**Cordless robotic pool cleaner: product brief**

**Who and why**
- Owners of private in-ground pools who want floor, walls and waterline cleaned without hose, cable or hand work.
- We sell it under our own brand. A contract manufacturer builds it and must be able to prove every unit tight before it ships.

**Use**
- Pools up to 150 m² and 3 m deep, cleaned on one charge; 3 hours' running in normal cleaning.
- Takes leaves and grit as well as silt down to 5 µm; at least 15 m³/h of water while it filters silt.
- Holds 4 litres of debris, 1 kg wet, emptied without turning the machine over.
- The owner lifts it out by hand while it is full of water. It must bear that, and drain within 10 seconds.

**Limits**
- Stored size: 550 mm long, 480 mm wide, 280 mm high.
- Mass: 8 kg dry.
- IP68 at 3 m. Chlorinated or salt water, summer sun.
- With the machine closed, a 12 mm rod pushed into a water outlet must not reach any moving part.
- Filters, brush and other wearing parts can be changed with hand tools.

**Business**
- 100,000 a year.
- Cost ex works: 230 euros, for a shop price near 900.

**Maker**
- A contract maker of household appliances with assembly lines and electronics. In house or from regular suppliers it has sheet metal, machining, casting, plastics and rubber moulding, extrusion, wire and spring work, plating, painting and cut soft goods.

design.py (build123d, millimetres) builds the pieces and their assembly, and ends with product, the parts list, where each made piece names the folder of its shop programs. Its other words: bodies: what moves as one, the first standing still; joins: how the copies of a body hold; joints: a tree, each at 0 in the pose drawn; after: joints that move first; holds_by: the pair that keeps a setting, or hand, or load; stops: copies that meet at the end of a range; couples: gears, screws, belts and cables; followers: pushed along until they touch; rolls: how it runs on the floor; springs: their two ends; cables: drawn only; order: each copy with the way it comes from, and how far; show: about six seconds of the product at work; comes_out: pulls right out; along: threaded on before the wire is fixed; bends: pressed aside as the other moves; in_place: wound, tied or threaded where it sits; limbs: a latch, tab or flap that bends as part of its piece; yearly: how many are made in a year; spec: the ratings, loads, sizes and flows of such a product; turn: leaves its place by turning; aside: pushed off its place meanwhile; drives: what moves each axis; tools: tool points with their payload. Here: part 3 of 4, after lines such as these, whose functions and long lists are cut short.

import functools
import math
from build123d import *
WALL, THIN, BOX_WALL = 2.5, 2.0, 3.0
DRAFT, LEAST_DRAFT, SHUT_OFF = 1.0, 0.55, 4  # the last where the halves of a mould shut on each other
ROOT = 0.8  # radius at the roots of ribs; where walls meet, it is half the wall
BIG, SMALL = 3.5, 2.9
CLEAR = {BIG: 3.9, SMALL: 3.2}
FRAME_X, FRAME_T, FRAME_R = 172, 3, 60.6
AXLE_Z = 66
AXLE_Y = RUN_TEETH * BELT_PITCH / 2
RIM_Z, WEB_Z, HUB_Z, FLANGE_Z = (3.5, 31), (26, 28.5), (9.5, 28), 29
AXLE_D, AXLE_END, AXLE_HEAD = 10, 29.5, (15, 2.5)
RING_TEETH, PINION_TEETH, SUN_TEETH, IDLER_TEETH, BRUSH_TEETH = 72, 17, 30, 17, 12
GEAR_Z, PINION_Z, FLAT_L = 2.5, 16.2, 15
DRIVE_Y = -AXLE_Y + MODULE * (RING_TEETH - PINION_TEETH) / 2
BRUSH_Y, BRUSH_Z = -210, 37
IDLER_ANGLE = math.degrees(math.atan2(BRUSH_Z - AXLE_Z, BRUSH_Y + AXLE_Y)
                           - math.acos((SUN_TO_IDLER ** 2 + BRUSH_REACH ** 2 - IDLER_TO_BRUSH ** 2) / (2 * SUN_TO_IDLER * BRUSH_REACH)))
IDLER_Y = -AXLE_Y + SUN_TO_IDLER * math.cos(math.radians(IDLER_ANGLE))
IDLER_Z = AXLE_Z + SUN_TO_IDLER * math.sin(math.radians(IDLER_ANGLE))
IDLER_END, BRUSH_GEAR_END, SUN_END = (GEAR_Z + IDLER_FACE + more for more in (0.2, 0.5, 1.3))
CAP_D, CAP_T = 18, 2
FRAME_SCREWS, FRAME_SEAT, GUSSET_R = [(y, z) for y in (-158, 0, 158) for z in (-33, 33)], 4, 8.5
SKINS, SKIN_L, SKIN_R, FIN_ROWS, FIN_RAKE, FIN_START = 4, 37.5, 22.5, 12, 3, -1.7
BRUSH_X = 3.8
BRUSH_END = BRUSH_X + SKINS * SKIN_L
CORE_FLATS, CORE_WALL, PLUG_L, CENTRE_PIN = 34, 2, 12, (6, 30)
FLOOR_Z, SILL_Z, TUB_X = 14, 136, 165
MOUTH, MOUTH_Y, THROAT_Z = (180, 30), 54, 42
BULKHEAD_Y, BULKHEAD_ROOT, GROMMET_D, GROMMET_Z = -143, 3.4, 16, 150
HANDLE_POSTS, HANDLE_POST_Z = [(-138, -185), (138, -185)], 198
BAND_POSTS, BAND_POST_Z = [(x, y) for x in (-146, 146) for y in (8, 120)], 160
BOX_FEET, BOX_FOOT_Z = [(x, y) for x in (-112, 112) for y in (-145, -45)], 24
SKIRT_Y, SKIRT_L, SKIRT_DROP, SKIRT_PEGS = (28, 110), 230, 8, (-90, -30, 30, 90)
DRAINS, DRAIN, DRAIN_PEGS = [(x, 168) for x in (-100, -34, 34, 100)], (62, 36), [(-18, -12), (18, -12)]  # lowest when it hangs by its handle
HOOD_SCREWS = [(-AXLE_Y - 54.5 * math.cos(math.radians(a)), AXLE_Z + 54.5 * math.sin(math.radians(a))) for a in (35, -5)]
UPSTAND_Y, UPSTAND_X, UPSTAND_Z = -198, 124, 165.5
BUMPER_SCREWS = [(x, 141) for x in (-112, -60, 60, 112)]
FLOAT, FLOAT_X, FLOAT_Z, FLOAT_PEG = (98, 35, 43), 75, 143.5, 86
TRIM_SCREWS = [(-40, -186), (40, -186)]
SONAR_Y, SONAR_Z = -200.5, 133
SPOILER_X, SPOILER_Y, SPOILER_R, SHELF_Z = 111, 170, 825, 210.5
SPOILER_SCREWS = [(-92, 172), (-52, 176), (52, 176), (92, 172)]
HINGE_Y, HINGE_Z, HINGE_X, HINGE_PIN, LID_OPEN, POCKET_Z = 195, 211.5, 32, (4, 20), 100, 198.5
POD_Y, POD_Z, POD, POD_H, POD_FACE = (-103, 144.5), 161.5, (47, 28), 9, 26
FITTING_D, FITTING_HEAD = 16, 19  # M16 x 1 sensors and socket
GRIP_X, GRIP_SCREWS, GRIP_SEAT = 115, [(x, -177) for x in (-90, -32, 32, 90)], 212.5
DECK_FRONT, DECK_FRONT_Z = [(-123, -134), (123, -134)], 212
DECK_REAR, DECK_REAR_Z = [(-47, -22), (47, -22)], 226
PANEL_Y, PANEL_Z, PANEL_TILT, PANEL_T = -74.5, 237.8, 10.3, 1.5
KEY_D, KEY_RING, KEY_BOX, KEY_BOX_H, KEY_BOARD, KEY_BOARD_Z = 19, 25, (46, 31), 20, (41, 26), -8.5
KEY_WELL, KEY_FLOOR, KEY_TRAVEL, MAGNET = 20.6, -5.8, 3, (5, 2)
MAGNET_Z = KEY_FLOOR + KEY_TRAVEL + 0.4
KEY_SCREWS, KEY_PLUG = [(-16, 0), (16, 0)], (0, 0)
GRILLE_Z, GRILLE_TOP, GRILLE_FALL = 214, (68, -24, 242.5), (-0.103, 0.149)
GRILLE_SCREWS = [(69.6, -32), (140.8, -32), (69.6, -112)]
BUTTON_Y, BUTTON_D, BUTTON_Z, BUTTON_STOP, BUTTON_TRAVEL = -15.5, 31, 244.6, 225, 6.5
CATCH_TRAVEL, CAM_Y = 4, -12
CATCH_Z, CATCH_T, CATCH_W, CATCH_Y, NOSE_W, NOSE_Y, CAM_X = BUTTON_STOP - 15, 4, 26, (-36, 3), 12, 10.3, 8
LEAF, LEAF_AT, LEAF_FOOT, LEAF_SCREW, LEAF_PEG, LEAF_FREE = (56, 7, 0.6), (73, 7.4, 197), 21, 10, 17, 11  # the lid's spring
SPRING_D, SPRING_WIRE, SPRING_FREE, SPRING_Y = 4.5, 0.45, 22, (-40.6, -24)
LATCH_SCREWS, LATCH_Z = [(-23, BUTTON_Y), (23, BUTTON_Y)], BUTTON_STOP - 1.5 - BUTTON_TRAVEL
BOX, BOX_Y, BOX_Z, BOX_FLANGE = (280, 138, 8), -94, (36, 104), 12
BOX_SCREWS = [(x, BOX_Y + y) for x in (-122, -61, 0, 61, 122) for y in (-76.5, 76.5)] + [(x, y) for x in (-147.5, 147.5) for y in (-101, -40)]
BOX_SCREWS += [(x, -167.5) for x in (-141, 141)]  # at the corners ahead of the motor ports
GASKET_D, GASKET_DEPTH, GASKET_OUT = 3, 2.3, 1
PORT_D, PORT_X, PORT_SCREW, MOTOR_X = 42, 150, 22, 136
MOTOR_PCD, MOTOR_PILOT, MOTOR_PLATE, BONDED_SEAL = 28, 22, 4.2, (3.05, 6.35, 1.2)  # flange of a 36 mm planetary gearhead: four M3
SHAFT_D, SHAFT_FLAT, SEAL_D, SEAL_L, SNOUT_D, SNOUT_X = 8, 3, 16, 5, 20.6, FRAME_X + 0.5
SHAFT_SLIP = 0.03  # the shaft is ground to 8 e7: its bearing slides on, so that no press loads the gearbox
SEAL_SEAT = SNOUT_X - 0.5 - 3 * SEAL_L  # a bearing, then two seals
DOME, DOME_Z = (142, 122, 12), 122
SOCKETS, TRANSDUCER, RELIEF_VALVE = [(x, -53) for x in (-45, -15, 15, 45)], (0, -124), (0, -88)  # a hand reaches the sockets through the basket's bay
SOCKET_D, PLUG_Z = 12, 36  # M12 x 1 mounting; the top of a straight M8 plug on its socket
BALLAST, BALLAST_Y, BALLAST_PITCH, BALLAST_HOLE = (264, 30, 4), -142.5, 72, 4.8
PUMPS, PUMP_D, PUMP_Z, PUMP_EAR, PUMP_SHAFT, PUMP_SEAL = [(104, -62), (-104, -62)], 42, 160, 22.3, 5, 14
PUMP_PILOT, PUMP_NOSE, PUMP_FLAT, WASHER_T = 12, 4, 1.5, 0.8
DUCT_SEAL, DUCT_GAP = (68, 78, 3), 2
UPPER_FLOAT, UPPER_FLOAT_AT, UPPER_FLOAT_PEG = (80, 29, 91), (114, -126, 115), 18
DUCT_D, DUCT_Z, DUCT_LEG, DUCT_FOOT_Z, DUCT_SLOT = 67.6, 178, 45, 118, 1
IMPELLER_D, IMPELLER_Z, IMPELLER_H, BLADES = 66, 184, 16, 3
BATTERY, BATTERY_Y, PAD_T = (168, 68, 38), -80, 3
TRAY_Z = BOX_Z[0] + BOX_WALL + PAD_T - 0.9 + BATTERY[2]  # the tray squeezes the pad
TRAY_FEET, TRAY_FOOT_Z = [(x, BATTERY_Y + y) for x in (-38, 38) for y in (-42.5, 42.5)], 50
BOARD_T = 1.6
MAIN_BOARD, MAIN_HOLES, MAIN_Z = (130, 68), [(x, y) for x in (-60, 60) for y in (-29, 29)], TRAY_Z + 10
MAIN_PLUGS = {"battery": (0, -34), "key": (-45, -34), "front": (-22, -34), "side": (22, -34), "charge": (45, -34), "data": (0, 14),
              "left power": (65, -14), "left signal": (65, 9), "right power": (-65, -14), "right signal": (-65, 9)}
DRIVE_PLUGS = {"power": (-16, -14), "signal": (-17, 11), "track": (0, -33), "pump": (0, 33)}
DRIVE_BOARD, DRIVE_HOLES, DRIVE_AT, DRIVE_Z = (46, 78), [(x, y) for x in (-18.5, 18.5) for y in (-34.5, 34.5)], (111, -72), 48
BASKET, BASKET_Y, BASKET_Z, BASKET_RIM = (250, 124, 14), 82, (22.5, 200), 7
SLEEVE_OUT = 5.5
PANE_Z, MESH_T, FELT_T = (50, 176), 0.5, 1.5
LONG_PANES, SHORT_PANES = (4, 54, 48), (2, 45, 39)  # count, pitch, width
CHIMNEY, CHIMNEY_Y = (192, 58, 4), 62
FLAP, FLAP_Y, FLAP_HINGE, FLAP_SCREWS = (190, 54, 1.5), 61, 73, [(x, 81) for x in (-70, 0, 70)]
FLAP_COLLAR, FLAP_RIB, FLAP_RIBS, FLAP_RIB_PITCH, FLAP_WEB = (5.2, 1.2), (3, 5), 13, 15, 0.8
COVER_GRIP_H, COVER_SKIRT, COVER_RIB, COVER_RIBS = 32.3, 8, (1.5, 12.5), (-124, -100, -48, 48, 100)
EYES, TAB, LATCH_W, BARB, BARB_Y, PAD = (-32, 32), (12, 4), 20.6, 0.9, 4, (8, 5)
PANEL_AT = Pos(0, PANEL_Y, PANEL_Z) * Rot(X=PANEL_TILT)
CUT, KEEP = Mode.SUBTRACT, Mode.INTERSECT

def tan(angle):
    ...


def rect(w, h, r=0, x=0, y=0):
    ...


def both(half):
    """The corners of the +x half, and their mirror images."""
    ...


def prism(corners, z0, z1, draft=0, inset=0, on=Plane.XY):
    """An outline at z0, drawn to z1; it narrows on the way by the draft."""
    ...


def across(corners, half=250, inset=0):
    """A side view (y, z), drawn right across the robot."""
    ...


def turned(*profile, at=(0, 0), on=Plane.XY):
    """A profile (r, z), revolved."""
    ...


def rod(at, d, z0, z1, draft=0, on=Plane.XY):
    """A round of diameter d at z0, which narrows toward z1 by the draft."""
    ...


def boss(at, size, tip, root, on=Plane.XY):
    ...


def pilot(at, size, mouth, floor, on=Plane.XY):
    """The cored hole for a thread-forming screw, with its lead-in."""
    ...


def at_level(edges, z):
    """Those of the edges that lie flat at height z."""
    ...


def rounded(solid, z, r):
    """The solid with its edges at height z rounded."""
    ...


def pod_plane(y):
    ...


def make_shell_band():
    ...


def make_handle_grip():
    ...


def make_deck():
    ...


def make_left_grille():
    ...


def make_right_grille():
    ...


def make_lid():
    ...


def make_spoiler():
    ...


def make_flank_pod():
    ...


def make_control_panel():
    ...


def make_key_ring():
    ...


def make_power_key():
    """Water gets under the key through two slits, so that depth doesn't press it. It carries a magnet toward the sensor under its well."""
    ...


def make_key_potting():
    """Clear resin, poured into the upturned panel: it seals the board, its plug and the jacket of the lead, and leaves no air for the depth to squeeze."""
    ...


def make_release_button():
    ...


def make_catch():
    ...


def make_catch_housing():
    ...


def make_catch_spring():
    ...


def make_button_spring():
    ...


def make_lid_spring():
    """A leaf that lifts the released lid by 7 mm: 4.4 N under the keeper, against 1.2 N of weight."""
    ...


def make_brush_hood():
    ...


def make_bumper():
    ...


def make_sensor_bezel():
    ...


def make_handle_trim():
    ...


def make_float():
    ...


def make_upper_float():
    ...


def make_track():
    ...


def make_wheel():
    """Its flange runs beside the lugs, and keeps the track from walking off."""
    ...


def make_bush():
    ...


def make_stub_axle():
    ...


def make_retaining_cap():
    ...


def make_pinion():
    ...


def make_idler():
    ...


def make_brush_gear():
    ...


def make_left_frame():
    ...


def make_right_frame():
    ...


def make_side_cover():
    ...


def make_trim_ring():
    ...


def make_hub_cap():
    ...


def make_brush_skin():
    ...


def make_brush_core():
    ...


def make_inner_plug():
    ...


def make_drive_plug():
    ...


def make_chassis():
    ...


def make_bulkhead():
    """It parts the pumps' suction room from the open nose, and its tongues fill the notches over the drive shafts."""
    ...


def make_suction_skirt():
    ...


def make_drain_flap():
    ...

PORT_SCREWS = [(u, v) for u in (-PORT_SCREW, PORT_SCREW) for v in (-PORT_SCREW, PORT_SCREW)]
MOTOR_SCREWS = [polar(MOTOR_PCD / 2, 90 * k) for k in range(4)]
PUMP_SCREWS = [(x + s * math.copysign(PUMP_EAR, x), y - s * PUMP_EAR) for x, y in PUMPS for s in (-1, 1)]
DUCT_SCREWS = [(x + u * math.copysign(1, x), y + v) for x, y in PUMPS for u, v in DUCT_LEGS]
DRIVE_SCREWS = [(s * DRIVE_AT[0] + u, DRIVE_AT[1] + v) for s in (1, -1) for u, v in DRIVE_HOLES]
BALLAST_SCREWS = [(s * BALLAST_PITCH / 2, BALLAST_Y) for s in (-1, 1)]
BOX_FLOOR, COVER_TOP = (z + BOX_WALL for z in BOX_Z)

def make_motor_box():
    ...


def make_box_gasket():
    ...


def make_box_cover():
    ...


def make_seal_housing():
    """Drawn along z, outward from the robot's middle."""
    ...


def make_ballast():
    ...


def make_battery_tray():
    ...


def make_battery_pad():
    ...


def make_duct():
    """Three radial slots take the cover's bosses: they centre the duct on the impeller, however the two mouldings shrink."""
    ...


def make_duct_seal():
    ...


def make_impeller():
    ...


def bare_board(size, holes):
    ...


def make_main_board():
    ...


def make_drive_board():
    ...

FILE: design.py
def make_key_board():
    return bare_board(KEY_BOARD, KEY_SCREWS)


# ======== Filters, all of it ========
BASKET_PLAN = rect(*BASKET, 0, BASKET_Y)
CHIMNEY_Z = THROAT_Z + THIN
RIM_X, BARB_Z = BASKET[0] / 2 + BASKET_RIM, BASKET_Z[1] + THIN + COVER_RIB[1]


def on_latch(z, out=0):
    """The place (x, z) on the latch's inner face, which leans outward, or so far outside it."""
    return RIM_X + 0.4 + out + (z - BASKET_Z[1]) * tan(SHUT_OFF), z


def basket_body(t):
    with BuildPart() as body:
        add(prism(BASKET_PLAN, BASKET_Z[1], BASKET_Z[0] + t, DRAFT, t))
        add(rounded(prism(rect(*CHIMNEY, 0, CHIMNEY_Y), THROAT_Z + t, BASKET_Z[0], -2, THIN - t), THROAT_Z + t, (THIN + t) / 2), mode=CUT)
        fillet(at_level(body.edges(), BASKET_Z[0] + t), 1.5 * THIN - t)
    return body.part


def filter_side(k, inset=0, z=BASKET_Z[1]):
    """The place on the basket's wall k (0 front, 1 left, 2 rear, 3 right): x along it, y up, z outward."""
    return Pos(0, BASKET_Y, z) * Rot(Z=90 * k) * Pos(0, inset - BASKET[1 - k % 2] / 2, 0) * Rot(X=90)


def pane_windows(k, inset, reach=8):
    count, pitch, width = (LONG_PANES, SHORT_PANES)[k % 2]
    return [filter_side(k, inset, sum(PANE_Z) / 2) * prism(rect(width, PANE_Z[1] - PANE_Z[0], 3, (n - (count - 1) / 2) * pitch), -5.5, reach) for n in range(count)]


def eye_window(y):
    """The way of one of the cover's tabs through its eye."""
    return prism(rect(20, TAB[0] + 0.8, 0, -RIM_X - 10, BASKET_Y + y), BASKET_Z[1] - THIN, BASKET_Z[1] + THIN + 0.3, DRAFT)


def basket_eye(y):
    x, top = -RIM_X - 0.4, BASKET_Z[1]
    side = [(x + 1, top), (x, top), (x - 0.1, top + 5.5), (x - 2.2, top + 5.5), (x - 2.4, top), (x - 2.4, top - THIN), (x + 1, top - THIN)]
    return (prism(side, -200, 200, on=Plane.XZ) & prism(rect(400, TAB[0] + 9, 0, 0, BASKET_Y + y), top - THIN, top + 5.5, DRAFT)) - eye_window(y)


def latch_window():
    return prism(rect(20, 2 * BARB_Y + COVER_RIB[0] + 1.4, 0, RIM_X + 10, BASKET_Y), BASKET_Z[1] - THIN, BARB_Z + 0.2, LEAST_DRAFT)


def latch_plan():
    return prism(rect(400, LATCH_W, 0, 0, BASKET_Y), BASKET_Z[1] - THIN, BARB_Z + 12, -LEAST_DRAFT)


def basket_latch():
    """A springy loop over the cover's barbs, in line with the load. A thumb on its pad opens it with 10 N."""
    top, (reach, rise) = BASKET_Z[1], PAD
    side = [(RIM_X - 0.6, top - THIN), on_latch(top - THIN, 1.8), on_latch(BARB_Z + 1.2, 1.8), on_latch(BARB_Z + 1.2 + rise, 1.4 + reach), on_latch(BARB_Z + 2.8 + rise, 0.3 + reach),
            on_latch(BARB_Z + 2.3), on_latch(top), (RIM_X - 0.6, top)]
    return (prism(side, -200, 200, on=Plane.XZ) & latch_plan()) - latch_window()


def make_basket():
    with BuildPart() as basket:
        add(basket_body(0))
        add(prism(BASKET_PLAN, BASKET_Z[1] - THIN, BASKET_Z[1], inset=-BASKET_RIM))
        fillet(at_level(basket.edges(Select.NEW), BASKET_Z[1] - THIN), THIN / 2)
        add(basket_body(THIN), mode=CUT)
        add([boss(at, SMALL, CHIMNEY_Z - 8, CHIMNEY_Z - 1) for at in FLAP_SCREWS])
        add([basket_latch(), *(basket_eye(y) for y in EYES)])
        add([w for k in range(4) for w in pane_windows(k, 0)], mode=CUT)
        add([prism(rect(*MOUTH, 3, 0, MOUTH_Y), THROAT_Z, CHIMNEY_Z), *(pilot(at, SMALL, CHIMNEY_Z, CHIMNEY_Z - 8) for at in FLAP_SCREWS)], mode=CUT)
    return basket.part


def sleeve_body(t):
    floor = BASKET_Z[0] - THIN + t
    return rounded(prism(BASKET_PLAN, BASKET_Z[1] - THIN, floor, DRAFT, t - SLEEVE_OUT), floor, 1.5 * THIN - t)


def make_fine_filter_frame():
    with BuildPart() as frame:
        add(sleeve_body(0))
        add([sleeve_body(THIN), prism(BASKET_PLAN, BASKET_Z[0] - THIN, BASKET_Z[0], inset=9)], mode=CUT)
        add([w for k in range(4) for w in pane_windows(k, -SLEEVE_OUT)], mode=CUT)
    return frame.part


def pane_size(panes):
    count, pitch, width = panes
    return (count - 1) * pitch + width + 8, PANE_Z[1] - PANE_Z[0] + 8


def pane(panes, thick):
    with BuildPart() as cloth:
        with BuildSketch():
            RectangleRounded(*pane_size(panes), 3)
        extrude(amount=thick)
    return cloth.part


def make_long_mesh():
    return pane(LONG_PANES, MESH_T)


def make_short_mesh():
    return pane(SHORT_PANES, MESH_T)


def make_long_felt():
    return pane(LONG_PANES, FELT_T)


def make_short_felt():
    return pane(SHORT_PANES, FELT_T)

def make_inlet_flap():
    """Its ribs bridge the mouth, and sag 1 mm under the water that stands on them when the robot is lifted; it bends in the groove behind them."""
    (length, width, t), (rib_t, rib_h), hinge = FLAP, FLAP_RIB, FLAP_HINGE - FLAP_Y
    side = [(1 - width / 2, t), (hinge - 1.5, t), (hinge - 10, t + rib_h), (4 - width / 2, t + rib_h)]
    rib = across(side) & prism(rect(rib_t + 0.4, 2 * width), t, t + rib_h, 4)
    with BuildPart() as flap:
        with BuildSketch():
            RectangleRounded(length, width, 3)
            with Locations(*[(x, y - FLAP_Y) for x, y in FLAP_SCREWS]):
                Circle(FLAP_COLLAR[0] / 2 + 0.1, mode=CUT)
        extrude(amount=t)
        with GridLocations(FLAP_RIB_PITCH, 0, FLAP_RIBS, 1):
            add(rib)
        add(across([(hinge - 1.3, t), (hinge - 0.8, FLAP_WEB), (hinge + 1.8, FLAP_WEB), (hinge + 2.3, t)]), mode=CUT)
    return flap.part


def make_flap_bar():
    """Its collars stand on the basket, so that the screws squeeze the flap by a fifth and no more."""
    with BuildPart() as bar:
        add(prism(rect(FLAP[0] - 8, 11, 3), 0, THIN))
        add([rod((x, 0), FLAP_COLLAR[0], 0, -FLAP_COLLAR[1]) for x, y in FLAP_SCREWS])
        add([rod((x, 0), CLEAR[SMALL], -FLAP_COLLAR[1], THIN) for x, y in FLAP_SCREWS], mode=CUT)
    return bar.part


def cover_grip(t):
    """The shut lid lies just over it, and so holds the basket on the throat."""
    top = BASKET_Z[1] + COVER_GRIP_H - t
    return rounded(prism(rect(120, 18, 8, 0, BASKET_Y), BASKET_Z[1], top, 2, t), top, 1.5 * THIN - t)


def barb_lead_in():
    """The slope (x, z) on which the latch rides up to the barbs."""
    return [(RIM_X, BASKET_Z[1] + THIN), (on_latch(BARB_Z, BARB)[0], BARB_Z - 1.5)]


def cover_ribs():
    """Two run from the grip to both ends, and end in the barbs for the latch; the others cross them and hold the long edges down."""
    (t, high), plate = COVER_RIB, BASKET_Z[1] + THIN
    side = [(COVER_RIBS[0], plate), *barb_lead_in(), on_latch(BARB_Z, BARB - 0.03), (COVER_RIBS[0] + 0.3, BARB_Z)]
    spines = [prism(side, -200, 200, on=Plane.XZ) & prism(rect(400, t, 0, 0, BASKET_Y + y), plate, BARB_Z, LEAST_DRAFT) for y in (-BARB_Y, BARB_Y)]
    half = BASKET[1] / 2 - 2
    arch = across([(BASKET_Y + y, z) for y, z in both([(half, plate), (half - 0.5, plate + 3), (20, BARB_Z)])])
    return spines + [arch & prism(rect(t, 400, 0, x), plate, BARB_Z, LEAST_DRAFT) for x in COVER_RIBS]


def make_basket_cover():
    """Two tabs hinge it in the basket's eyes. Its skirt runs all round, and keeps the dirt from the seam."""
    top = BASKET_Z[1]
    with BuildPart() as cover:
        add([prism(BASKET_PLAN, top, top + THIN, inset=-BASKET_RIM), cover_grip(0), *cover_ribs()])
        fillet(at_level(cover.edges(), top + THIN).filter_by(lambda edge: abs((edge @ 0.5).X) < RIM_X - 5 and abs((edge @ 0.5).Y - BASKET_Y) < BASKET[1] / 2 and edge.length > 3), ROOT / 2)
        add([prism(rect(2 * TAB[1], TAB[0], 1.5, -RIM_X, BASKET_Y + y), top, top + THIN) for y in EYES])
        add(prism(BASKET_PLAN, top, top - COVER_SKIRT, 2.5, THIN + 0.25) - rounded(prism(BASKET_PLAN, top, top - COVER_SKIRT, -LEAST_DRAFT, THIN + 1.9), top, ROOT))
        add([cover_grip(THIN), *(rod((x, BASKET_Y), 2, top, top + COVER_GRIP_H) for x in (-50, 50))], mode=CUT)  # the holes vent the grip
    return cover.part


def pan_screw(d, length, head_d, head_h, pointed=True):
    r, tip = d / 2, 0.8 * d if pointed else 0.12 * d
    with BuildPart() as screw:
        add(turned((0, -length), (0.2 * r if pointed else 0.77 * r, -length), (r, tip - length), (r, 0), (head_d / 2, 0), (head_d / 2, 0.5 * head_h), (0.32 * head_d, head_h), (0, head_h)))
        add([prism(rect(0.5 * head_d, 0.2 * d), 0.4 * head_h, head_h).rotate(Axis.Z, a) for a in (0, 90)], mode=CUT)
    return screw.part


def ring(bore, outside, high):
    with BuildPart() as part:
        with BuildSketch():
            Circle(outside / 2)
            Circle(bore / 2, mode=CUT)
        extrude(amount=high)
    return part.part


def nut(bore, flats, high):
    with BuildPart() as part:
        with BuildSketch():
            RegularPolygon(flats / 2, 6, major_radius=False)
            Circle(bore / 2, mode=CUT)
        extrude(amount=high)
    return part.part


def make_lock_nut():
    with BuildPart() as part:
        add([nut(4, 7, 3.2), Pos(0, 0, 3.2) * ring(4, 6.6, 1.8)])
    return part.part


def dowel(d, length, bevel):
    with BuildPart() as pin:
        Cylinder(d / 2, length, align=(Align.CENTER, Align.CENTER, Align.MIN))
        chamfer(pin.edges().filter_by(GeomType.CIRCLE), bevel)
    return pin.part


def lip_seal(bore, outside):
    r, rim = bore / 2, outside / 2
    with BuildPart() as seal:
        add(turned((r, 0), (rim, 0), (rim, SEAL_L), (rim - 1, SEAL_L), (rim - 1.2, 1.5), (r + 1.4, 1.5), (r + 1.2, SEAL_L - 1), (r, SEAL_L - 1)))
    return seal.part


def make_port_o_ring():
    with BuildPart() as o_ring:
        Torus(PORT_D / 2 + 2, 1)
    return o_ring.part


def make_panel_socket():
    with BuildPart() as socket:
        add([nut(4, 14, 3), turned((0, -11), (4.5, -11), (4.5, -8), (SOCKET_D / 2, -8), (SOCKET_D / 2, 0), (4, 0), (4, 10), (0, 10))])
    return socket.part


def make_relief_valve():
    with BuildPart() as valve:
        add([nut(4, 17, 4), turned((0, -8), (SOCKET_D / 2, -8), (SOCKET_D / 2, 0), (7, 0), (7, 9), (6, 10), (0, 10))])
    return valve.part


def make_cable_plug():
    with BuildPart() as plug:
        add(turned((4, 4), (5, 4), (5, 11), (4.8, 11), (4.8, 26), (3, PLUG_Z), (0, PLUG_Z), (0, 10), (4, 10)))
    return plug.part


def make_grommet():
    r, half = GROMMET_D / 2, 1.4
    with BuildPart() as grommet:
        add(turned((1.75, -3), (r - 0.6, -3), (r + 0.8, -half), (r, -half), (r, half), (r + 2, half), (r, 3), (1.75, 3)))
    return grommet.part


def make_gearmotor():
    """The face of the gearbox is at z = 0."""
    with BuildPart() as motor:
        add(turned((0, -84), (16, -84), (17, -83), (17, -74), (18, -74), (18, -33), (17.4, -33), (17.4, -32), (18, -32), (18, -0.5), (17.5, 0), (MOTOR_PILOT / 2, 0), (MOTOR_PILOT / 2, 2), (0, 2)))
        add([rod((0, 0), SHAFT_D + 0.1, -14, 2), *(rod(at, 3, -8, 0) for at in MOTOR_SCREWS)], mode=CUT)
    return motor.part


DRIVE_SHAFT_END = FRAME_X + PINION_Z + 3 - MOTOR_X


def make_gearmotor_shaft():
    """Its end and the run-out of its flat slope by 20 degrees, to lead the bearing and the seals' lips on."""
    r, end, flat_end = (SHAFT_D - SHAFT_SLIP) / 2, DRIVE_SHAFT_END, DRIVE_SHAFT_END - FLAT_L - 0.3
    with BuildPart() as shaft:
        add(turned((0, -13.9), (r, -13.9), (r, end - 2), (r - 2 * tan(20), end), (0, end)))
        add(prism([(SHAFT_FLAT, end), (SHAFT_FLAT, flat_end), (r + 1, flat_end - (r + 1 - SHAFT_FLAT) / tan(20)), (r + 1, end)], -r, r, on=Plane.XZ), mode=CUT)
        add(rod((0, 0), 3, end - 9, end), mode=CUT)
    return shaft.part


def make_pump_motor():
    """The top of the mounting ears is at z = 0. The boss of its front bearing is its pilot."""
    high, ear = PUMP_Z - 0.5 - BOX_Z[1], PUMP_EAR * math.sqrt(2)
    pilot_r, top = PUMP_PILOT / 2 - 0.04, high + BOX_WALL + 0.3
    with BuildPart() as motor:
        with BuildSketch():
            SlotCenterToCenter(2 * ear, 9)
            with GridLocations(2 * ear, 0, 2, 1):
                Circle(CLEAR[SMALL] / 2, mode=CUT)
        extrude(amount=-THIN)
        add(turned((0, -6), (PUMP_D / 2 - 1, -6), (PUMP_D / 2, -5), (PUMP_D / 2, high - 1), (PUMP_D / 2 - 1, high), (pilot_r, high), (pilot_r, top - 0.4), (pilot_r - 0.4, top), (0, top)))
        add([rod((0, 0), PUMP_SHAFT + 0.1, 4, top), rod((0, 0), 22.4, 9.8, high - 9.8)], mode=CUT)
    return motor.part


PUMP_SHAFT_END = IMPELLER_Z + IMPELLER_H + 6.5 - BOX_Z[1]


def make_pump_rotor():
    """Its shoulder slopes by 15 degrees, to lead the seals' lips on from a fitting sleeve over the thread."""
    r, nose, shoulder, end = PUMP_SHAFT / 2, PUMP_NOSE / 2, IMPELLER_Z - WASHER_T - BOX_Z[1], PUMP_SHAFT_END
    with BuildPart() as rotor:
        add(turned((0, 4.1), (r, 4.1), (r, shoulder - 0.2 / tan(15)), (r - 0.2, shoulder), (nose, shoulder), (nose, end - 0.4), (nose - 0.4, end), (0, end)))
        add(rod((0, 0), 22, 10, PUMP_Z - 10.5 - BOX_Z[1]))
        add(prism(rect(2, PUMP_SHAFT, 0, PUMP_FLAT + 1), shoulder, end), mode=CUT)
    return rotor.part


def make_battery():
    """Nine cells 18650 side by side, in two layers, in a sleeve."""
    length, width, high = BATTERY
    with BuildPart() as pack:
        with BuildSketch(Plane.XZ):
            with Locations((0, high / 2)):
                Rectangle(length - 19, high - 4)
                Rectangle(length - 4, high - 19)
                with GridLocations((length - 19) / 8, high - 19, 9, 2):
                    Circle(9.5)
        extrude(amount=width / 2, both=True)
    return pack.part


def fitting(head_d, head_h, length):
    """A panel fitting: its head stands on z = 0."""
    with BuildPart() as part:
        add(turned((0, -length - 4), (3.5, -length - 4), (4, -length), (FITTING_D / 2, -length), (FITTING_D / 2, 0), (head_d / 2, 0), (head_d / 2, head_h - 0.4), (head_d / 2 - 0.4, head_h), (0, head_h)))
    return part.part


def make_sonar():
    return fitting(FITTING_HEAD, 1.2, 16)


def make_transducer():
    return fitting(26, 14, 10)


def make_charging_socket():
    with BuildPart() as socket:
        add(fitting(FITTING_HEAD, 3, 16))
        add([rod((0, 0), 13, 0.8, 3), prism(rect(3, 24), 1.5, 3)], mode=CUT)
    return socket.part


# ======== Places ========
SIDES = {"left": 1, "right": -1}
UP, DOWN, FORE, BACK = (0, 0, 1), (0, 0, -1), (0, -1, 0), (0, 1, 0)


def facing(at, way):
    return Plane(origin=at, z_dir=way).location


def outboard(s, y=0, z=AXLE_Z, turn=0, x=FRAME_X):
    """The place on side s at (y, z), with its own z pointing outward."""
    return Plane(origin=(s * x, y, z), x_dir=(0, 1, 0), z_dir=(s, 0, 0)).location * Rot(Z=s * turn)


def lift(z):
    return Pos(0, 0, z)


def meshing(turn, teeth, other, angle):
    """The turn of a gear that meshes, in the direction angle, with one that stands at turn."""
    return angle + 180 + 180 / other + (angle - turn) * teeth / other


IDLER_TURN = meshing(0, SUN_TEETH, IDLER_TEETH, IDLER_ANGLE)
BRUSH_TURN = meshing(IDLER_TURN, IDLER_TEETH, BRUSH_TEETH, math.degrees(math.atan2(BRUSH_Z - IDLER_Z, BRUSH_Y - IDLER_Y)))
WHEELS = [outboard(s, y) for s in (1, -1) for y in (-AXLE_Y, AXLE_Y)]
IDLERS = [outboard(s, IDLER_Y, IDLER_Z, IDLER_TURN) for s in (1, -1)]
BRUSH_GEARS = [outboard(s, BRUSH_Y, BRUSH_Z, BRUSH_TURN) for s in (1, -1)]
BRUSHES = [outboard(s, BRUSH_Y, BRUSH_Z, BRUSH_TURN, 0) for s in (1, -1)]
PINIONS = [outboard(s, DRIVE_Y) for s in (1, -1)]
PORTS = [outboard(s, DRIVE_Y, x=0) for s in (1, -1)]
PUMP_MOTORS = [Pos(x, y, BOX_Z[1]) * Rot(Z=-45 * math.copysign(1, x)) for x, y in PUMPS]
FLOATS = [Plane(origin=(s * FLOAT_X, UPSTAND_Y + WALL, FLOAT_Z), x_dir=(s, 0, 0), z_dir=BACK).location for s in (1, -1)]
DRIVE_BOARDS = [Pos(s * DRIVE_AT[0], DRIVE_AT[1], DRIVE_Z) * Rot(Z=90 - 90 * s) for s in (1, -1)]
PODS = [pod_plane(y).location for y in POD_Y]
UPPER_FLOATS = [Pos(s * UPPER_FLOAT_AT[0], *UPPER_FLOAT_AT[1:]) for s in (1, -1)]
CONNECTORS = [Pos(*at, DOME_Z) for at in SOCKETS]
SONAR_AT = facing((0, SONAR_Y, SONAR_Z), FORE)


def lining(k, inset, thick):
    """The place of a cloth on the inside of filter wall k."""
    middle = sum(PANE_Z) / 2
    return filter_side(k, inset + THIN + (BASKET_Z[1] - (THIN if inset else 0) - middle) * tan(DRAFT), middle) * Rot(X=DRAFT) * lift(-thick)


def upward(places, z):
    return [facing((*at, z), DOWN) for at in places]


def downward(places, z):
    return [facing((*at, z), UP) for at in places]


# Each screw's place, by its size and its job
SCREWS = {
    "Screw 3.5x13": {
        "handle": upward(HANDLE_POSTS, HANDLE_POST_Z - WALL), "band": downward(BAND_POSTS, BAND_POST_Z + WALL),
        "deck": upward(DECK_FRONT, DECK_FRONT_Z - WALL) + upward(DECK_REAR, DECK_REAR_Z - WALL),
        "box feet": upward(BOX_FEET, BOX_FOOT_Z - WALL), "box cover": downward(BOX_SCREWS, COVER_TOP),
        "tray": downward(TRAY_FEET, TRAY_FOOT_Z + WALL), "ducts": downward(DUCT_SCREWS, DUCT_FOOT_Z + WALL),
        "ballast": downward(BALLAST_SCREWS, BOX_FLOOR + BALLAST[2]),
        "bumper": [facing((x, UPSTAND_Y + WALL, z), BACK) for x, z in BUMPER_SCREWS],
        "floats": [place * Pos(FLOAT_PEG - FLOAT_X, 0, FLOAT[2] + CAP_T) for place in FLOATS],
        **{f"{side} port": [place * Pos(*at, PORT_X + 3.5) for at in PORT_SCREWS] for side, place in zip(SIDES, PORTS)},
        **{f"{side} frame": [outboard(s) * Pos(*at, FRAME_SEAT + WALL) for at in FRAME_SCREWS] for side, s in SIDES.items()},
        **{f"{side} idler": [place * lift(IDLER_END + CAP_T)] for side, place in zip(SIDES, IDLERS)}},
    "Screw 2.9x9.5": {
        "grip": upward(GRIP_SCREWS, GRIP_SEAT - THIN), "grilles": upward([(s * x, y) for s in (1, -1) for x, y in GRILLE_SCREWS], GRILLE_Z - WALL),
        "latch": upward(LATCH_SCREWS, LATCH_Z - THIN), "spoiler": upward(SPOILER_SCREWS, SHELF_Z - WALL), "trim": upward(TRIM_SCREWS, UPSTAND_Z - WALL),
        "pumps": upward(PUMP_SCREWS, BOX_Z[1] - THIN), "flap": downward(FLAP_SCREWS, CHIMNEY_Z + FLAP_COLLAR[1] + THIN),
        "lid spring": [Pos(*LEAF_AT) * Pos(LEAF_SCREW, 0, LEAF[2])],
        **{f"{side} hood": [outboard(s, *at) for at in HOOD_SCREWS] for side, s in SIDES.items()},
        **{f"{side} brush": [place * lift(BRUSH_GEAR_END)] for side, place in zip(SIDES, BRUSH_GEARS)},
        "main board": downward([(u, BATTERY_Y + v) for u, v in MAIN_HOLES], MAIN_Z + BOARD_T), "drive boards": downward(DRIVE_SCREWS, DRIVE_Z + BOARD_T),
        "key board": [PANEL_AT * place for place in upward(KEY_SCREWS, KEY_BOARD_Z - BOARD_T)]},
    "Screw M3x12": {f"{side} motor": [place * Pos(*at, MOTOR_X + MOTOR_PLATE + BONDED_SEAL[2]) for at in MOTOR_SCREWS] for side, place in zip(SIDES, PORTS)},
    "Screw M3x8": {f"{side} pinion": [place * lift(PINION_Z + 3 + THIN)] for side, place in zip(SIDES, PINIONS)},
    "Screw M4x10": {f"{side} wheels": [place * lift(AXLE_END + CAP_T) for place in WHEELS[2 * k:2 * k + 2]] for k, side in enumerate(SIDES)},
}


def placed(piece, places):
    return [place * piece for place in places]


def screw_places(size):
    return [place for places in SCREWS[size].values() for place in places]


def screws(job):
    """The names of the screws that do this job."""
    size = next(size for size, jobs in SCREWS.items() if job in jobs)
    jobs = [name for name, places in SCREWS[size].items() for _ in places]
    return [f"{size}-{k + 1}" for k, name in enumerate(jobs) if name == job]


def copies(name, *numbers):
    return [f"{name}-{n}" for n in numbers]


if __name__ == "__main__":
    assembly = Compound(children=[
        Location() * make_chassis(),  # Chassis-1
        Location() * make_bulkhead(),  # Bulkhead-1
        facing((0, BULKHEAD_Y, GROMMET_Z), FORE) * make_grommet(),  # Grommet-1
        Location() * make_shell_band(),  # Shell band-1
        Location() * make_handle_grip(),  # Handle grip-1
        Location() * make_deck(),  # Deck-1
        Location() * make_left_grille(),  # Left grille-1
        Location() * make_right_grille(),  # Right grille-1
        Location() * make_lid(),  # Lid-1
        Location() * make_spoiler(),  # Spoiler-1
        Pos(*LEAF_AT) * make_lid_spring(),  # Lid spring-1
        *placed(dowel(*HINGE_PIN, 0.5), [outboard(s, HINGE_Y, HINGE_Z, x=HINGE_X - HINGE_PIN[1] / 2) for s in (1, -1)]),  # Hinge pin
        *placed(make_flank_pod(), PODS),  # Flank pod
        *placed(make_sonar(), [SONAR_AT, PODS[0] * lift(POD_H - 3)]),  # Ultrasonic sensor
        PODS[1] * lift(POD_H - 3) * make_charging_socket(),  # Charging socket-1
        Pos(*TRANSDUCER, DOME_Z) * make_transducer(),  # Data transducer-1
        *placed(nut(FITTING_D, 20, 4), [facing((0, UPSTAND_Y + WALL, SONAR_Z), BACK), *(p * lift(-WALL - 4) for p in PODS), Pos(*TRANSDUCER, DOME_Z - BOX_WALL - 4)]),  # Fitting nut
        PANEL_AT * make_control_panel(),  # Control panel-1
        PANEL_AT * lift(PANEL_T) * make_key_ring(),  # Key ring-1
        PANEL_AT * make_power_key(),  # Power key-1
        PANEL_AT * lift(MAGNET_Z) * dowel(*MAGNET, 0.15),  # Key magnet-1
        PANEL_AT * lift(KEY_BOARD_Z - BOARD_T) * make_key_board(),  # Key board-1
        PANEL_AT * make_key_potting(),  # Key potting-1
        Location() * make_release_button(),  # Release button-1
        Location() * make_catch(),  # Catch-1
        Location() * make_catch_housing(),  # Catch housing-1
        facing((0, SPRING_Y[0], CATCH_Z + SPRING_D / 2), BACK) * make_catch_spring(),  # Catch spring-1
        Pos(0, BUTTON_Y, CATCH_Z) * make_button_spring(),  # Button spring-1
        Location() * make_brush_hood(),  # Brush hood-1
        Location() * make_bumper(),  # Bumper-1
        Location() * make_sensor_bezel(),  # Sensor bezel-1
        Location() * make_handle_trim(),  # Handle trim-1
        *placed(make_float(), FLOATS),  # Float
        *placed(make_upper_float(), UPPER_FLOATS),  # Upper float
        outboard(1) * make_left_frame(),  # Left frame-1
        outboard(-1) * make_right_frame(),  # Right frame-1
        *placed(make_stub_axle(), WHEELS),  # Stub axle
        *placed(make_wheel(), WHEELS),  # Wheel
        *placed(make_bush(), [*(p * end for p in WHEELS for end in (lift(HUB_Z[0]) * Rot(X=180), lift(HUB_Z[1]))), *BRUSH_GEARS]),  # Bush
        *placed(make_retaining_cap(), [*(p * lift(AXLE_END) for p in WHEELS), *(p * lift(IDLER_END) for p in IDLERS), *(p * Pos(FLOAT_PEG - FLOAT_X, 0, FLOAT[2]) for p in FLOATS)]),  # Retaining cap
        *placed(make_pinion(), PINIONS),  # Pinion
        *placed(make_idler(), IDLERS),  # Idler
        *placed(make_brush_gear(), BRUSH_GEARS),  # Brush gear
        *placed(make_track(), [outboard(1), outboard(-1)]),  # Track
        *placed(make_side_cover(), [outboard(1), outboard(-1)]),  # Side cover
        *placed(make_trim_ring(), WHEELS[::2]),  # Trim ring
        *placed(make_hub_cap(), WHEELS[::2]),  # Hub cap
        *placed(make_brush_core(), [p * lift(BRUSH_X) for p in BRUSHES]),  # Brush core
        *placed(make_brush_skin(), [BRUSHES[0] * lift(start + k * SKIN_L) for start in (BRUSH_X, -BRUSH_END) for k in range(SKINS)]),  # Brush skin
        *placed(make_inner_plug(), BRUSHES),  # Inner plug
        *placed(make_drive_plug(), BRUSHES),  # Drive plug
        BRUSHES[0] * lift(-CENTRE_PIN[1] / 2) * dowel(*CENTRE_PIN, 0.6),  # Centre pin-1
        *placed(make_suction_skirt(), [Pos(0, SKIRT_Y[0], FLOOR_Z) * Rot(Z=180), Pos(0, SKIRT_Y[1], FLOOR_Z)]),  # Suction skirt
        *placed(make_drain_flap(), [Pos(*at, FLOOR_Z) for at in DRAINS]),  # Drain flap
        Location() * make_motor_box(),  # Motor box-1
        Pos(0, BOX_Y, BOX_Z[1] - GASKET_DEPTH + GASKET_D / 2) * make_box_gasket(),  # Box gasket-1
        Location() * make_box_cover(),  # Box cover-1
        *placed(make_seal_housing(), PORTS),  # Seal housing
        *placed(make_port_o_ring(), [p * lift(PORT_X + 0.75) for p in PORTS]),  # Port O-ring
        *placed(ring(11, SEAL_D, SEAL_L), [p * lift(SEAL_SEAT) for p in PORTS]),  # Bearing outer ring
        *placed(ring(SHAFT_D, 10.6, SEAL_L), [p * lift(SEAL_SEAT) for p in PORTS]),  # Bearing inner ring
        *placed(lip_seal(SHAFT_D - SHAFT_SLIP, SEAL_D), [p * lift(SEAL_SEAT + k * SEAL_L) for p in PORTS for k in (1, 2)]),  # Drive seal
        *placed(make_gearmotor(), [p * lift(MOTOR_X) for p in PORTS]),  # Gearmotor
        *placed(make_gearmotor_shaft(), [p * lift(MOTOR_X) for p in PORTS]),  # Gearmotor shaft
        *placed(ring(*BONDED_SEAL), [p * lift(-BONDED_SEAL[2]) for p in screw_places("Screw M3x12")]),  # Sealing washer
        *placed(make_pump_motor(), PUMP_MOTORS),  # Pump motor
        *placed(make_pump_rotor(), PUMP_MOTORS),  # Pump rotor
        *placed(lip_seal(PUMP_SHAFT, PUMP_SEAL), [Pos(*at, PUMP_Z + BOX_WALL + k * SEAL_L) for at in PUMPS for k in (0, 1)]),  # Pump seal
        *placed(ring(4.3, 9, WASHER_T), [Pos(*at, IMPELLER_Z - WASHER_T) for at in PUMPS]),  # Impeller washer
        *placed(make_impeller(), [p * lift(IMPELLER_Z - BOX_Z[1]) for p in PUMP_MOTORS]),  # Impeller
        *placed(make_lock_nut(), [Pos(*at, IMPELLER_Z + IMPELLER_H) for at in PUMPS]),  # Impeller nut
        *placed(make_duct(), [Pos(x, y, DUCT_Z) * Rot(Z=0 if x > 0 else 180) for x, y in PUMPS]),  # Duct
        *placed(make_duct_seal(), [Pos(*at, GRILLE_Z - WALL - DUCT_SEAL[2]) for at in PUMPS]),  # Duct seal
        CONNECTORS[0] * make_panel_socket(),  # Key socket-1
        *placed(make_panel_socket(), CONNECTORS[1:3]),  # Sensor socket
        CONNECTORS[3] * make_panel_socket(),  # Charge socket-1
        CONNECTORS[0] * make_cable_plug(),  # Key plug-1
        *placed(make_cable_plug(), CONNECTORS[1:3]),  # Sensor plug
        CONNECTORS[3] * make_cable_plug(),  # Charge plug-1
        Pos(*RELIEF_VALVE, DOME_Z) * make_relief_valve(),  # Relief valve-1
        *placed(nut(SOCKET_D, 15, 4), [Pos(*at, DOME_Z - BOX_WALL - 4) for at in [*SOCKETS, RELIEF_VALVE]]),  # Socket nut
        Pos(0, BALLAST_Y, BOX_FLOOR) * make_ballast(),  # Ballast-1
        Pos(0, BATTERY_Y, BOX_FLOOR) * make_battery_pad(),  # Battery pad-1
        Pos(0, BATTERY_Y, TRAY_Z - BATTERY[2]) * make_battery(),  # Battery-1
        Location() * make_battery_tray(),  # Battery tray-1
        Pos(0, BATTERY_Y, MAIN_Z) * make_main_board(),  # Main board-1
        *placed(make_drive_board(), DRIVE_BOARDS),  # Drive board
        Location() * make_fine_filter_frame(),  # Fine filter frame-1
        *placed(make_long_felt(), [lining(k, -SLEEVE_OUT, FELT_T) for k in (0, 2)]),  # Long felt
        *placed(make_short_felt(), [lining(k, -SLEEVE_OUT, FELT_T) for k in (1, 3)]),  # Short felt
        Location() * make_basket(),  # Basket-1
        *placed(make_long_mesh(), [lining(k, 0, MESH_T) for k in (0, 2)]),  # Long mesh
        *placed(make_short_mesh(), [lining(k, 0, MESH_T) for k in (1, 3)]),  # Short mesh
        Pos(0, FLAP_Y, CHIMNEY_Z) * make_inlet_flap(),  # Inlet flap-1
        Pos(0, FLAP_SCREWS[0][1], CHIMNEY_Z + FLAP_COLLAR[1]) * make_flap_bar(),  # Flap bar-1
        Location() * make_basket_cover(),  # Basket cover-1
        *placed(pan_screw(BIG, 13, 6.6, 2.9), screw_places("Screw 3.5x13")),  # Screw 3.5x13
        *placed(pan_screw(SMALL, 9.5, 5.5, 2.4), screw_places("Screw 2.9x9.5")),  # Screw 2.9x9.5
        *placed(pan_screw(3, 12, 5.6, 2.4, False), screw_places("Screw M3x12")),  # Screw M3x12
        *placed(pan_screw(3, 8, 5.6, 2.4, False), screw_places("Screw M3x8")),  # Screw M3x8
        *placed(pan_screw(4, 10, 8, 3.1, False), screw_places("Screw M4x10")),  # Screw M4x10
    ])


# ======== The product ========
def made(material, finish, *names, **more):
    return {name: {"folder": name.lower().replace(" ", "_"), "material": material, "finish": finish, **more} for name in names}


def thread(male, d, pitch, z0, z1, at=(0, 0)):
    return {"male": male, "d": d, "pitch": pitch, "from": [*at, z0], "to": [*at, z1]}


def stainless(name):
    return {"bought": name, "material": "stainless steel 316", "finish": "stainless steel"}


def screw_name(size):
    """Machine screws come with a patch of thread lock."""
    return size.replace("Screw M", "ISO7045 M") + " with locking patch" if "M" in size else size.replace("Screw", "TAPPING")


def put(names, way=UP, travel=30):
    return {"put": [names] if isinstance(names, str) else names, "from": list(way), "travel": travel}


def group(name, first, *steps):
    return {"group": name, "steps": [{"put": [first] if isinstance(first, str) else first}, *steps]}


def way_of(place, sign=1):
    return [round(sign * v, 4) for v in Plane(place).z_dir]


def spot(place, x=0, y=0, z=0):
    return [round(v, 2) for v in (place * Pos(x, y, z)).position]


def hinge(name, at, axis=(1, 0, 0)):
    return {"name": name, "type": "hinge", "on": "frame", "moves": name, "at": list(at), "axis": list(axis)}


def lead(d, *points):
    return {"d": d, "finish": "black rubber", "through": [["frame", list(at), list(way)] for at, way in points]}


GEARMOTOR = "brushless geared motor 36 mm 21.6 V 15 W 27:1 with Hall sensors"  # its shaft is ordered to length
PUMP_MOTOR = "brushless pump motor 42 mm 21.6 V 20 W 2800 rpm with Hall sensors"
POLES = {"Key": "8-pole 1.5 A", "Sensor": "4-pole 4 A", "Charge": "3-pole 4 A"}  # no plug fits a socket of another kind
BLACK, CHARCOAL = "#17161d plastic", "#33323b plastic"
PANEL_UP, FLANK_OUT = way_of(PANEL_AT), way_of(PODS[0])


def side_bodies(k, side):
    n = k + 1
    return {
        f"{side} track": [f"Wheel-{2 * k + 1}", *copies("Bush", 4 * k + 1, 4 * k + 2)],
        f"{side} rear wheel": [f"Wheel-{2 * k + 2}", *copies("Bush", 4 * k + 3, 4 * k + 4)],
        f"{side} pinion": [f"Pinion-{n}", f"Gearmotor shaft-{n}", f"Bearing inner ring-{n}", *screws(f"{side} pinion")],
        f"{side} idler": [f"Idler-{n}"],
        f"{side} brush": [f"Brush core-{n}", f"Inner plug-{n}", f"Drive plug-{n}", f"Brush gear-{n}", *screws(f"{side} brush"), *copies("Brush skin", *range(SKINS * k + 1, SKINS * n + 1))],
        f"{side} impeller": [f"Impeller-{n}", f"Pump rotor-{n}", f"Impeller washer-{n}", f"Impeller nut-{n}"]}


def side_joints(k, side):
    x = SIDES[side] * (FRAME_X + 20)
    return [hinge(f"{side} track", (x, -AXLE_Y, AXLE_Z)), hinge(f"{side} rear wheel", (x, AXLE_Y, AXLE_Z)), hinge(f"{side} pinion", (x, DRIVE_Y, AXLE_Z)),
            hinge(f"{side} idler", (x, IDLER_Y, IDLER_Z)), hinge(f"{side} brush", (x / 2, BRUSH_Y, BRUSH_Z)), hinge(f"{side} impeller", (*PUMPS[k], IMPELLER_Z), UP)]


def side_couples(k, side):
    n, wheel = k + 1, f"Wheel-{2 * k + 1}"
    return [{"follows": f"{side} pinion", "drive": f"{side} track", "ratio": RING_TEETH / PINION_TEETH, "between": [f"Pinion-{n}", wheel]},
            {"follows": f"{side} idler", "drive": f"{side} track", "ratio": -SUN_TEETH / IDLER_TEETH, "between": [f"Idler-{n}", wheel]},
            {"follows": f"{side} brush", "drive": f"{side} idler", "ratio": -IDLER_TEETH / BRUSH_TEETH, "between": [f"Brush gear-{n}", f"Idler-{n}"]},
            {"follows": f"{side} rear wheel", "drive": f"{side} track", "between": [f"Wheel-{2 * k + 2}", wheel], "belt": f"Track-{n}"}]

def side_joins(k, side):
    n, frame = k + 1, f"{side.capitalize()} frame-1"
    return [*([f"Bush-{4 * k + j + 1}", f"Wheel-{2 * k + j // 2 + 1}", "press"] for j in range(4)), [f"Bush-{9 + k}", frame, "press"],  # captive by their flanges
            *([axle, frame, "press"] for axle in copies("Stub axle", 2 * k + 1, 2 * n)),  # knurled, and stopped by their heads
            # Seals are sold 0.2 over the size drawn
            *([part, f"Seal housing-{n}", "press"] for part in [f"Bearing outer ring-{n}", *copies("Drive seal", 2 * k + 1, 2 * n)]),
            [f"Bearing inner ring-{n}", f"Gearmotor shaft-{n}", "glue"],  # retaining compound, on the dry side of the seals
            *([seal, "Box cover-1", "press"] for seal in copies("Pump seal", 2 * k + 1, 2 * n)),
            *([part, f"Brush core-{n}", "press"] for part in (f"Inner plug-{n}", f"Drive plug-{n}")),  # keyed by the octagon, and captive between the bearings
            [f"Side cover-{n}", frame, "snap"], [f"Hub cap-{n}", f"Side cover-{n}", "snap"], [f"Hinge pin-{n}", "Lid-1", "press"],
            [f"Upper float-{n}", "Box cover-1", "press"], [f"Duct seal-{n}", "Deck-1", "glue"],
            *([part, "Chassis-1", "snap"] for part in [f"Suction skirt-{n}", *copies("Drain flap", 2 * k + 1, 2 * n)]),
            *([f"{size} mesh-{n}", "Basket-1", "glue"] for size in ("Long", "Short")), *([f"{size} felt-{n}", "Fine filter frame-1", "glue"] for size in ("Long", "Short"))]


def drive_unit(k, side):
    n, out, back = k + 1, (SIDES[side], 0, 0), (-SIDES[side], 0, 0)
    return group(f"{side} drive", f"Seal housing-{n}", put([f"Gearmotor-{n}", f"Gearmotor shaft-{n}"], back, 60),
                 put(copies("Sealing washer", *range(4 * k + 1, 4 * n + 1)), out, 60), put(screws(f"{side} motor"), out, 60),
                 put([f"Bearing outer ring-{n}", f"Bearing inner ring-{n}"], out, 40), put(f"Drive seal-{2 * k + 1}", out, 35), put(f"Drive seal-{2 * n}", out, 30), put(f"Port O-ring-{n}", back, 105))


def brush_half(k, side):
    n, out, back = k + 1, (SIDES[side], 0, 0), (-SIDES[side], 0, 0)
    skins = range(SKINS * k + 1, SKINS * n + 1)
    return [group(f"{side} brush half", f"Brush core-{n}", put(f"Inner plug-{n}", back, 20),
                  *(put(f"Brush skin-{j}", out, 160) for j in (skins if k == 0 else skins[::-1])), put(f"Drive plug-{n}", out, 20)),
            put(f"@{side} brush half", out, 220)]


def running_gear(k, side):
    n, out, back = k + 1, (SIDES[side], 0, 0), (-SIDES[side], 0, 0)
    steps = [group(f"{side} frame", f"{side.capitalize()} frame-1", put(copies("Stub axle", 2 * k + 1, 2 * n), back, 40), put(f"Bush-{9 + k}", out, 15)),
             put(f"@{side} frame", out, 40), put(screws(f"{side} frame") + screws(f"{side} hood"), out, 45),
             put([f"Pinion-{n}", f"Brush gear-{n}"], out, 40), put(screws(f"{side} pinion") + screws(f"{side} brush"), out, 40),
             put(f"Idler-{n}", out, 40), put(f"Retaining cap-{5 + k}", out, 30), put(screws(f"{side} idler"), out, 40)]
    for w in (2 * k + 1, 2 * n):
        steps += [group(f"wheel {w}", f"Wheel-{w}", put(f"Bush-{2 * w - 1}", back, 20), put(f"Bush-{2 * w}", out, 20)), put(f"@wheel {w}", out, 40)]
    return [*steps, put(copies("Retaining cap", 2 * k + 1, 2 * n), out, 10), put(screws(f"{side} wheels"), out, 20),
            {"put": [f"Track-{n}"], "in_place": "wound"},  # an endless loop that is walked on over the wheels' flanges
            group(f"{side} cover", f"Side cover-{n}", put(f"Trim ring-{n}", out, 10), put(f"Hub cap-{n}", out, 15)), put(f"@{side} cover", out, 55)]


def cloths(kind):
    return [{"put": [f"{size} {kind}-{n}"], "path": [[5 * v for v in way_of(filter_side(k), -1)], [0, 0, 170]]} for size, n, k in (("Long", 1, 0), ("Long", 2, 2), ("Short", 1, 1), ("Short", 2, 3))]


def each_side(what):
    return [item for k, side in enumerate(SIDES) for item in what(k, side)]


def main_plug(name, up=3):
    u, v = MAIN_PLUGS[name]
    return u, BATTERY_Y + v, MAIN_Z + BOARD_T + up


def drive_plug(k, name):
    return spot(DRIVE_BOARDS[k], *DRIVE_PLUGS[name], BOARD_T + 4)


def from_plug(k):
    return (*SOCKETS[k], DOME_Z + PLUG_Z), UP


def socket_lead(k, name):
    """It runs forward under the cover and back to its header, so that the cover lifts by 90 mm while it is plugged in."""
    (x, y), header = SOCKETS[k], main_plug(name)
    return lead(3, ((x, y, DOME_Z - 11), DOWN), ((x, y - 13, 103), FORE), ((header[0], -112, 112), FORE), ((header[0], -134, 113), FORE), ((header[0], -144, 103.5), DOWN), ((header[0], -134, header[2]), BACK), (header, BACK))


def connectors(part):
    return [f"Key {part}-1", *copies(f"Sensor {part}", 1, 2), f"Charge {part}-1"]


def side_cables(k, side):
    s = SIDES[side]
    track, pump = (drive_plug(k, name) for name in ("track", "pump")[::s])
    return [*(lead(d, (main_plug(f"{side} {name}"), (s, 0, 0)), ((s * 93, main_plug(f"{side} {name}")[1], 74), DOWN), (drive_plug(k, name), DOWN)) for name, d in (("power", 3.5), ("signal", 3))),
            lead(3.5, ((s * (MOTOR_X - 79), DRIVE_Y, AXLE_Z + 17), UP), ((s * 72, -130, 96), (s, 0.5, 0)), ((s * 100, -113, 88), (s * 0.6, 0.4, -0.7)), (track, DOWN)),
            lead(3.5, ((s * 108, -52, BOX_Z[1] - 6), DOWN), ((s * 108, -66, 86), FORE), ((s * 108, -88, 82), FORE), ((s * 119, -99, 79), (s, 0, 0)), ((s * 130, -88, 77), BACK),
                 ((s * 124, -54, 74), (-0.4 * s, 1, -0.1)), (pump, DOWN))]


product = {
    "name": "Robotic pool cleaner",
    "yearly": 100000,
    "pieces": {
        **made("ABS", CHARCOAL, "Chassis", "Bulkhead"),
        **made("ASA", CHARCOAL, "Brush hood", "Side cover", "Hub cap"),
        **made("ABS", "#9294aa paint", "Shell band"),
        **made("ASA", "#5a5968 plastic", "Bumper", "Sensor bezel"),
        **made("ASA", "#474652 plastic", "Left grille", "Right grille", "Flank pod"),
        **made("PC-ABS", BLACK, "Deck", "Lid", "Handle grip", "Catch housing"),
        **made("PC-ABS", "#3b3a44 plastic", "Spoiler"),
        **made("PC", "#0c0c10 plastic", "Handle trim", "Control panel"),  # smoked: the lamps shine through the floor of the key's well and the key
        **made("ASA", "#25e6e6 plastic", "Trim ring"),
        **made("ABS", "copper", "Key ring"),
        **made("silicone", "#b9b9c4 rubber", "Power key"),
        **made("acetal (POM)", BLACK, "Release button"),
        **made("acetal (POM)", "white plastic", "Catch", "Bush"),
        **made("acetal (POM)", "#5d6066 plastic", "Wheel", "Retaining cap"),
        **made("acetal (POM)", "#ece8d8 plastic", "Pinion", "Idler"),  # the water lubricates the gears; nylon would swell in it
        **made("acetal (POM)", BLACK, "Inner plug"),
        **made("PBT-GF30", BLACK, "Drive plug", "Brush gear", "Seal housing"),
        **made("PP-GF30", CHARCOAL, "Left frame", "Right frame", "Duct", "Impeller"),
        **made("TPU", "#4b4a57 rubber", "Track"),  # polyether grade, 90 Shore A
        **made("rubber EPDM", "#18181c rubber", "Brush skin"),
        **made("PVC", "grey plastic", "Brush core"),
        **made("silicone", "#55555e rubber", "Suction skirt", "Drain flap", "Inlet flap", "Box gasket"),
        **made("foam", "white foam", "Float", "Upper float"),  # closed-cell polypropylene foam
        **made("foam", "black foam", "Battery pad", "Duct seal"),  # closed-cell EPDM foam, self-adhesive
        **made("PC-ABS V0", "#6b6e75 plastic", "Motor box", "Box cover", "Battery tray"),
        **made("ABS", "#d5d7db plastic", "Basket", "Basket cover", "Flap bar", "Fine filter frame"),
        **made("fabric", "white fabric", "Long mesh", "Short mesh"),  # polyester filter mesh, 180 micron
        **made("felt", "#dfe8ee felt", "Long felt", "Short felt"),  # polyester filter felt, 3 micron
        **made("stainless steel 316", "stainless steel", "Stub axle"),
        **made("stainless steel 304", "stainless steel", "Catch spring", "Button spring"),
        **made("stainless spring steel 301", "stainless steel", "Lid spring", flexible=True),
        **made("mild steel S235", "zinc steel", "Ballast"),  # it lies dry, in the motor box
        **made("FR4", "green", "Main board", "Drive board", "Key board"),
        "Gearmotor": {"bought": GEARMOTOR, "finish": "steel", "grams": 370, "threads": [thread(False, 3, 0.5, 0, -8, at) for at in MOTOR_SCREWS]},
        "Gearmotor shaft": {"bought": GEARMOTOR, "material": "stainless steel 316", "finish": "stainless steel", "grams": 26, "threads": [thread(False, 3, 0.5, DRIVE_SHAFT_END, DRIVE_SHAFT_END - 9)]},
        "Pump motor": {"bought": PUMP_MOTOR, "finish": "black paint", "grams": 190},
        "Pump rotor": {"bought": PUMP_MOTOR, "material": "stainless steel 316", "finish": "stainless steel", "grams": 75, "threads": [thread(True, PUMP_NOSE, 0.7, PUMP_SHAFT_END, PUMP_SHAFT_END - 9)]},
        "Battery": {"bought": "lithium-ion battery pack 6S3P 18650 21.6 V 7.8 Ah with protection board and thermistor", "finish": "blue plastic", "grams": 920},
        "Ultrasonic sensor": {"bought": "potted ultrasonic distance sensor M16 3.3 V IP68", "finish": "#24232b plastic", "grams": 14, "threads": [thread(True, FITTING_D, 1, 0, -16)]},
        "Charging socket": {"bought": "waterproof charging socket M16 25.2 V 3 A IP68 with cap", "finish": BLACK, "grams": 12, "threads": [thread(True, FITTING_D, 1, 0, -16)]},
        "Data transducer": {"bought": "potted ultrasonic data transducer M16 3.3 V IP68 with face seal", "finish": BLACK, "grams": 25, "threads": [thread(True, FITTING_D, 1, 0, -10)]},
        "Fitting nut": {"bought": "nylon lock nut M16x1", "material": "PA6", "finish": BLACK, "grams": 1, "threads": [thread(False, FITTING_D, 1, 0, 4)]},
        **{f"{job} socket": {"bought": f"keyed panel connector M8 IP68 {poles}, potted, with face seal and M12x1 mounting", "finish": BLACK, "grams": 6,
                             "threads": [thread(True, SOCKET_D, 1, 0, -8), thread(True, 8, 1, 10, 3.5)]} for job, poles in POLES.items()},
        **{f"{job} plug": {"bought": f"keyed straight cable plug M8 IP68 {poles}, moulded on its lead", "finish": BLACK, "grams": 7, "threads": [thread(False, 8, 1, 4, 10)]} for job, poles in POLES.items()},
        "Relief valve": {"bought": "pressure relief valve M12x1 IP68, opens outward at 0.5 bar, with face seal and leak-test port", "finish": BLACK, "grams": 4, "threads": [thread(True, SOCKET_D, 1, 0, -8)]},
        "Socket nut": {"bought": "nylon lock nut M12x1", "material": "PA6", "finish": BLACK, "grams": 1, "threads": [thread(False, SOCKET_D, 1, 0, 4)]},
        "Grommet": {"bought": "slit rubber grommet for a 16 mm hole and a 3.5 mm cable", "material": "rubber EPDM", "finish": "black rubber", "grams": 1.5},
        "Key potting": {"bought": "clear polyurethane potting resin, two-part, for lasting immersion", "finish": "clear", "grams": 18},
        "Key magnet": {"bought": "MAGNET 5x2", "finish": "black paint"},  # N35, epoxy-coated
        "Drive seal": {"bought": "shaft lip seal 8x16x5 FKM", "material": "rubber FKM", "finish": "brown rubber", "grams": 2},
        "Pump seal": {"bought": "shaft lip seal 5x14x5 FKM", "material": "rubber FKM", "finish": "brown rubber", "grams": 1.5},
        "Port O-ring": {"bought": "ORING 44x2", "material": "rubber EPDM"},
        "Bearing outer ring": {"bought": "BEARING 688"},
        "Bearing inner ring": {"bought": "BEARING 688"},
        "Sealing washer": {"bought": "bonded seal M3 3.05x6.35x1.2, stainless with an EPDM lip", "finish": "stainless steel", "grams": 0.2},
        "Hinge pin": stainless("knurled hinge pin 4x20"),  # free in the band's lugs; drawn without the knurl, 4 long, that bites in the lid's outer arm
        "Centre pin": stainless("grooved pin 6x30, ISO 8742"),  # drawn without the grooves of its middle third
        "Impeller washer": stainless("ISO7089 M4"),
        "Impeller nut": stainless("ISO10511 M4"),
        **{size: stainless(screw_name(size)) for size in SCREWS},
    },
    "bodies": {
        "frame": ["Chassis-1"], **side_bodies(0, "left"), **side_bodies(1, "right"),
        "lid": ["Lid-1", "Spoiler-1", *copies("Hinge pin", 1, 2), *screws("spoiler")], "button": ["Release button-1"], "catch": ["Catch-1"],
        "basket": ["Basket-1", "Basket cover-1", "Inlet flap-1", "Flap bar-1", *copies("Long mesh", 1, 2), *copies("Short mesh", 1, 2), *screws("flap")],
    },
    "joins": [
        *each_side(side_joins), ["Centre pin-1", "Chassis-1", "press"], ["Basket cover-1", "Basket-1", "snap"], ["Fine filter frame-1", "Chassis-1", "rests"],
        ["Grommet-1", "Bulkhead-1", "snap"], ["Key magnet-1", "Power key-1", "snap"],
        ["Control panel-1", "Deck-1", "glue"], *([part, "Control panel-1", "glue"] for part in ("Key ring-1", "Key potting-1")),
        ["Battery pad-1", "Motor box-1", "glue"], ["Battery-1", "Battery pad-1", "glue"],  # the pad is self-adhesive on both faces
    ],
    "joints": [
        *each_side(side_joints),
        {"name": "release", "type": "slide", "on": "frame", "moves": "button", "at": [0, BUTTON_Y, BUTTON_Z], "axis": DOWN, "range": [0, BUTTON_TRAVEL]},
        {"name": "catch", "type": "slide", "on": "frame", "moves": "catch", "at": [0, BUTTON_Y, CATCH_Z + 2], "axis": FORE, "range": [0, CATCH_TRAVEL]},
        {**hinge("lid", (0, HINGE_Y, HINGE_Z), (-1, 0, 0)), "range": [0, LID_OPEN], "after": {"release": BUTTON_TRAVEL}, "holds_by": ["Catch-1", "Lid-1"]},
        {"name": "basket", "type": "slide", "on": "frame", "moves": "basket", "at": [0, BASKET_Y, BASKET_Z[1]], "axis": UP, "range": [0, 230], "comes_out": True, "holds_by": "hand", "after": {"release": BUTTON_TRAVEL, "lid": LID_OPEN}},
    ],
    "limbs": [{"name": "inlet flap", "of": "Inlet flap-1", "box": [[-FLAP[0], -FLAP[1], -1], [FLAP[0], FLAP_HINGE - FLAP_Y, FLAP[2] + FLAP_RIB[1] + 1]],
               "at": [0, FLAP_HINGE, CHIMNEY_Z + FLAP[2]], "axis": [-1, 0, 0], "range": [0, 70]}],
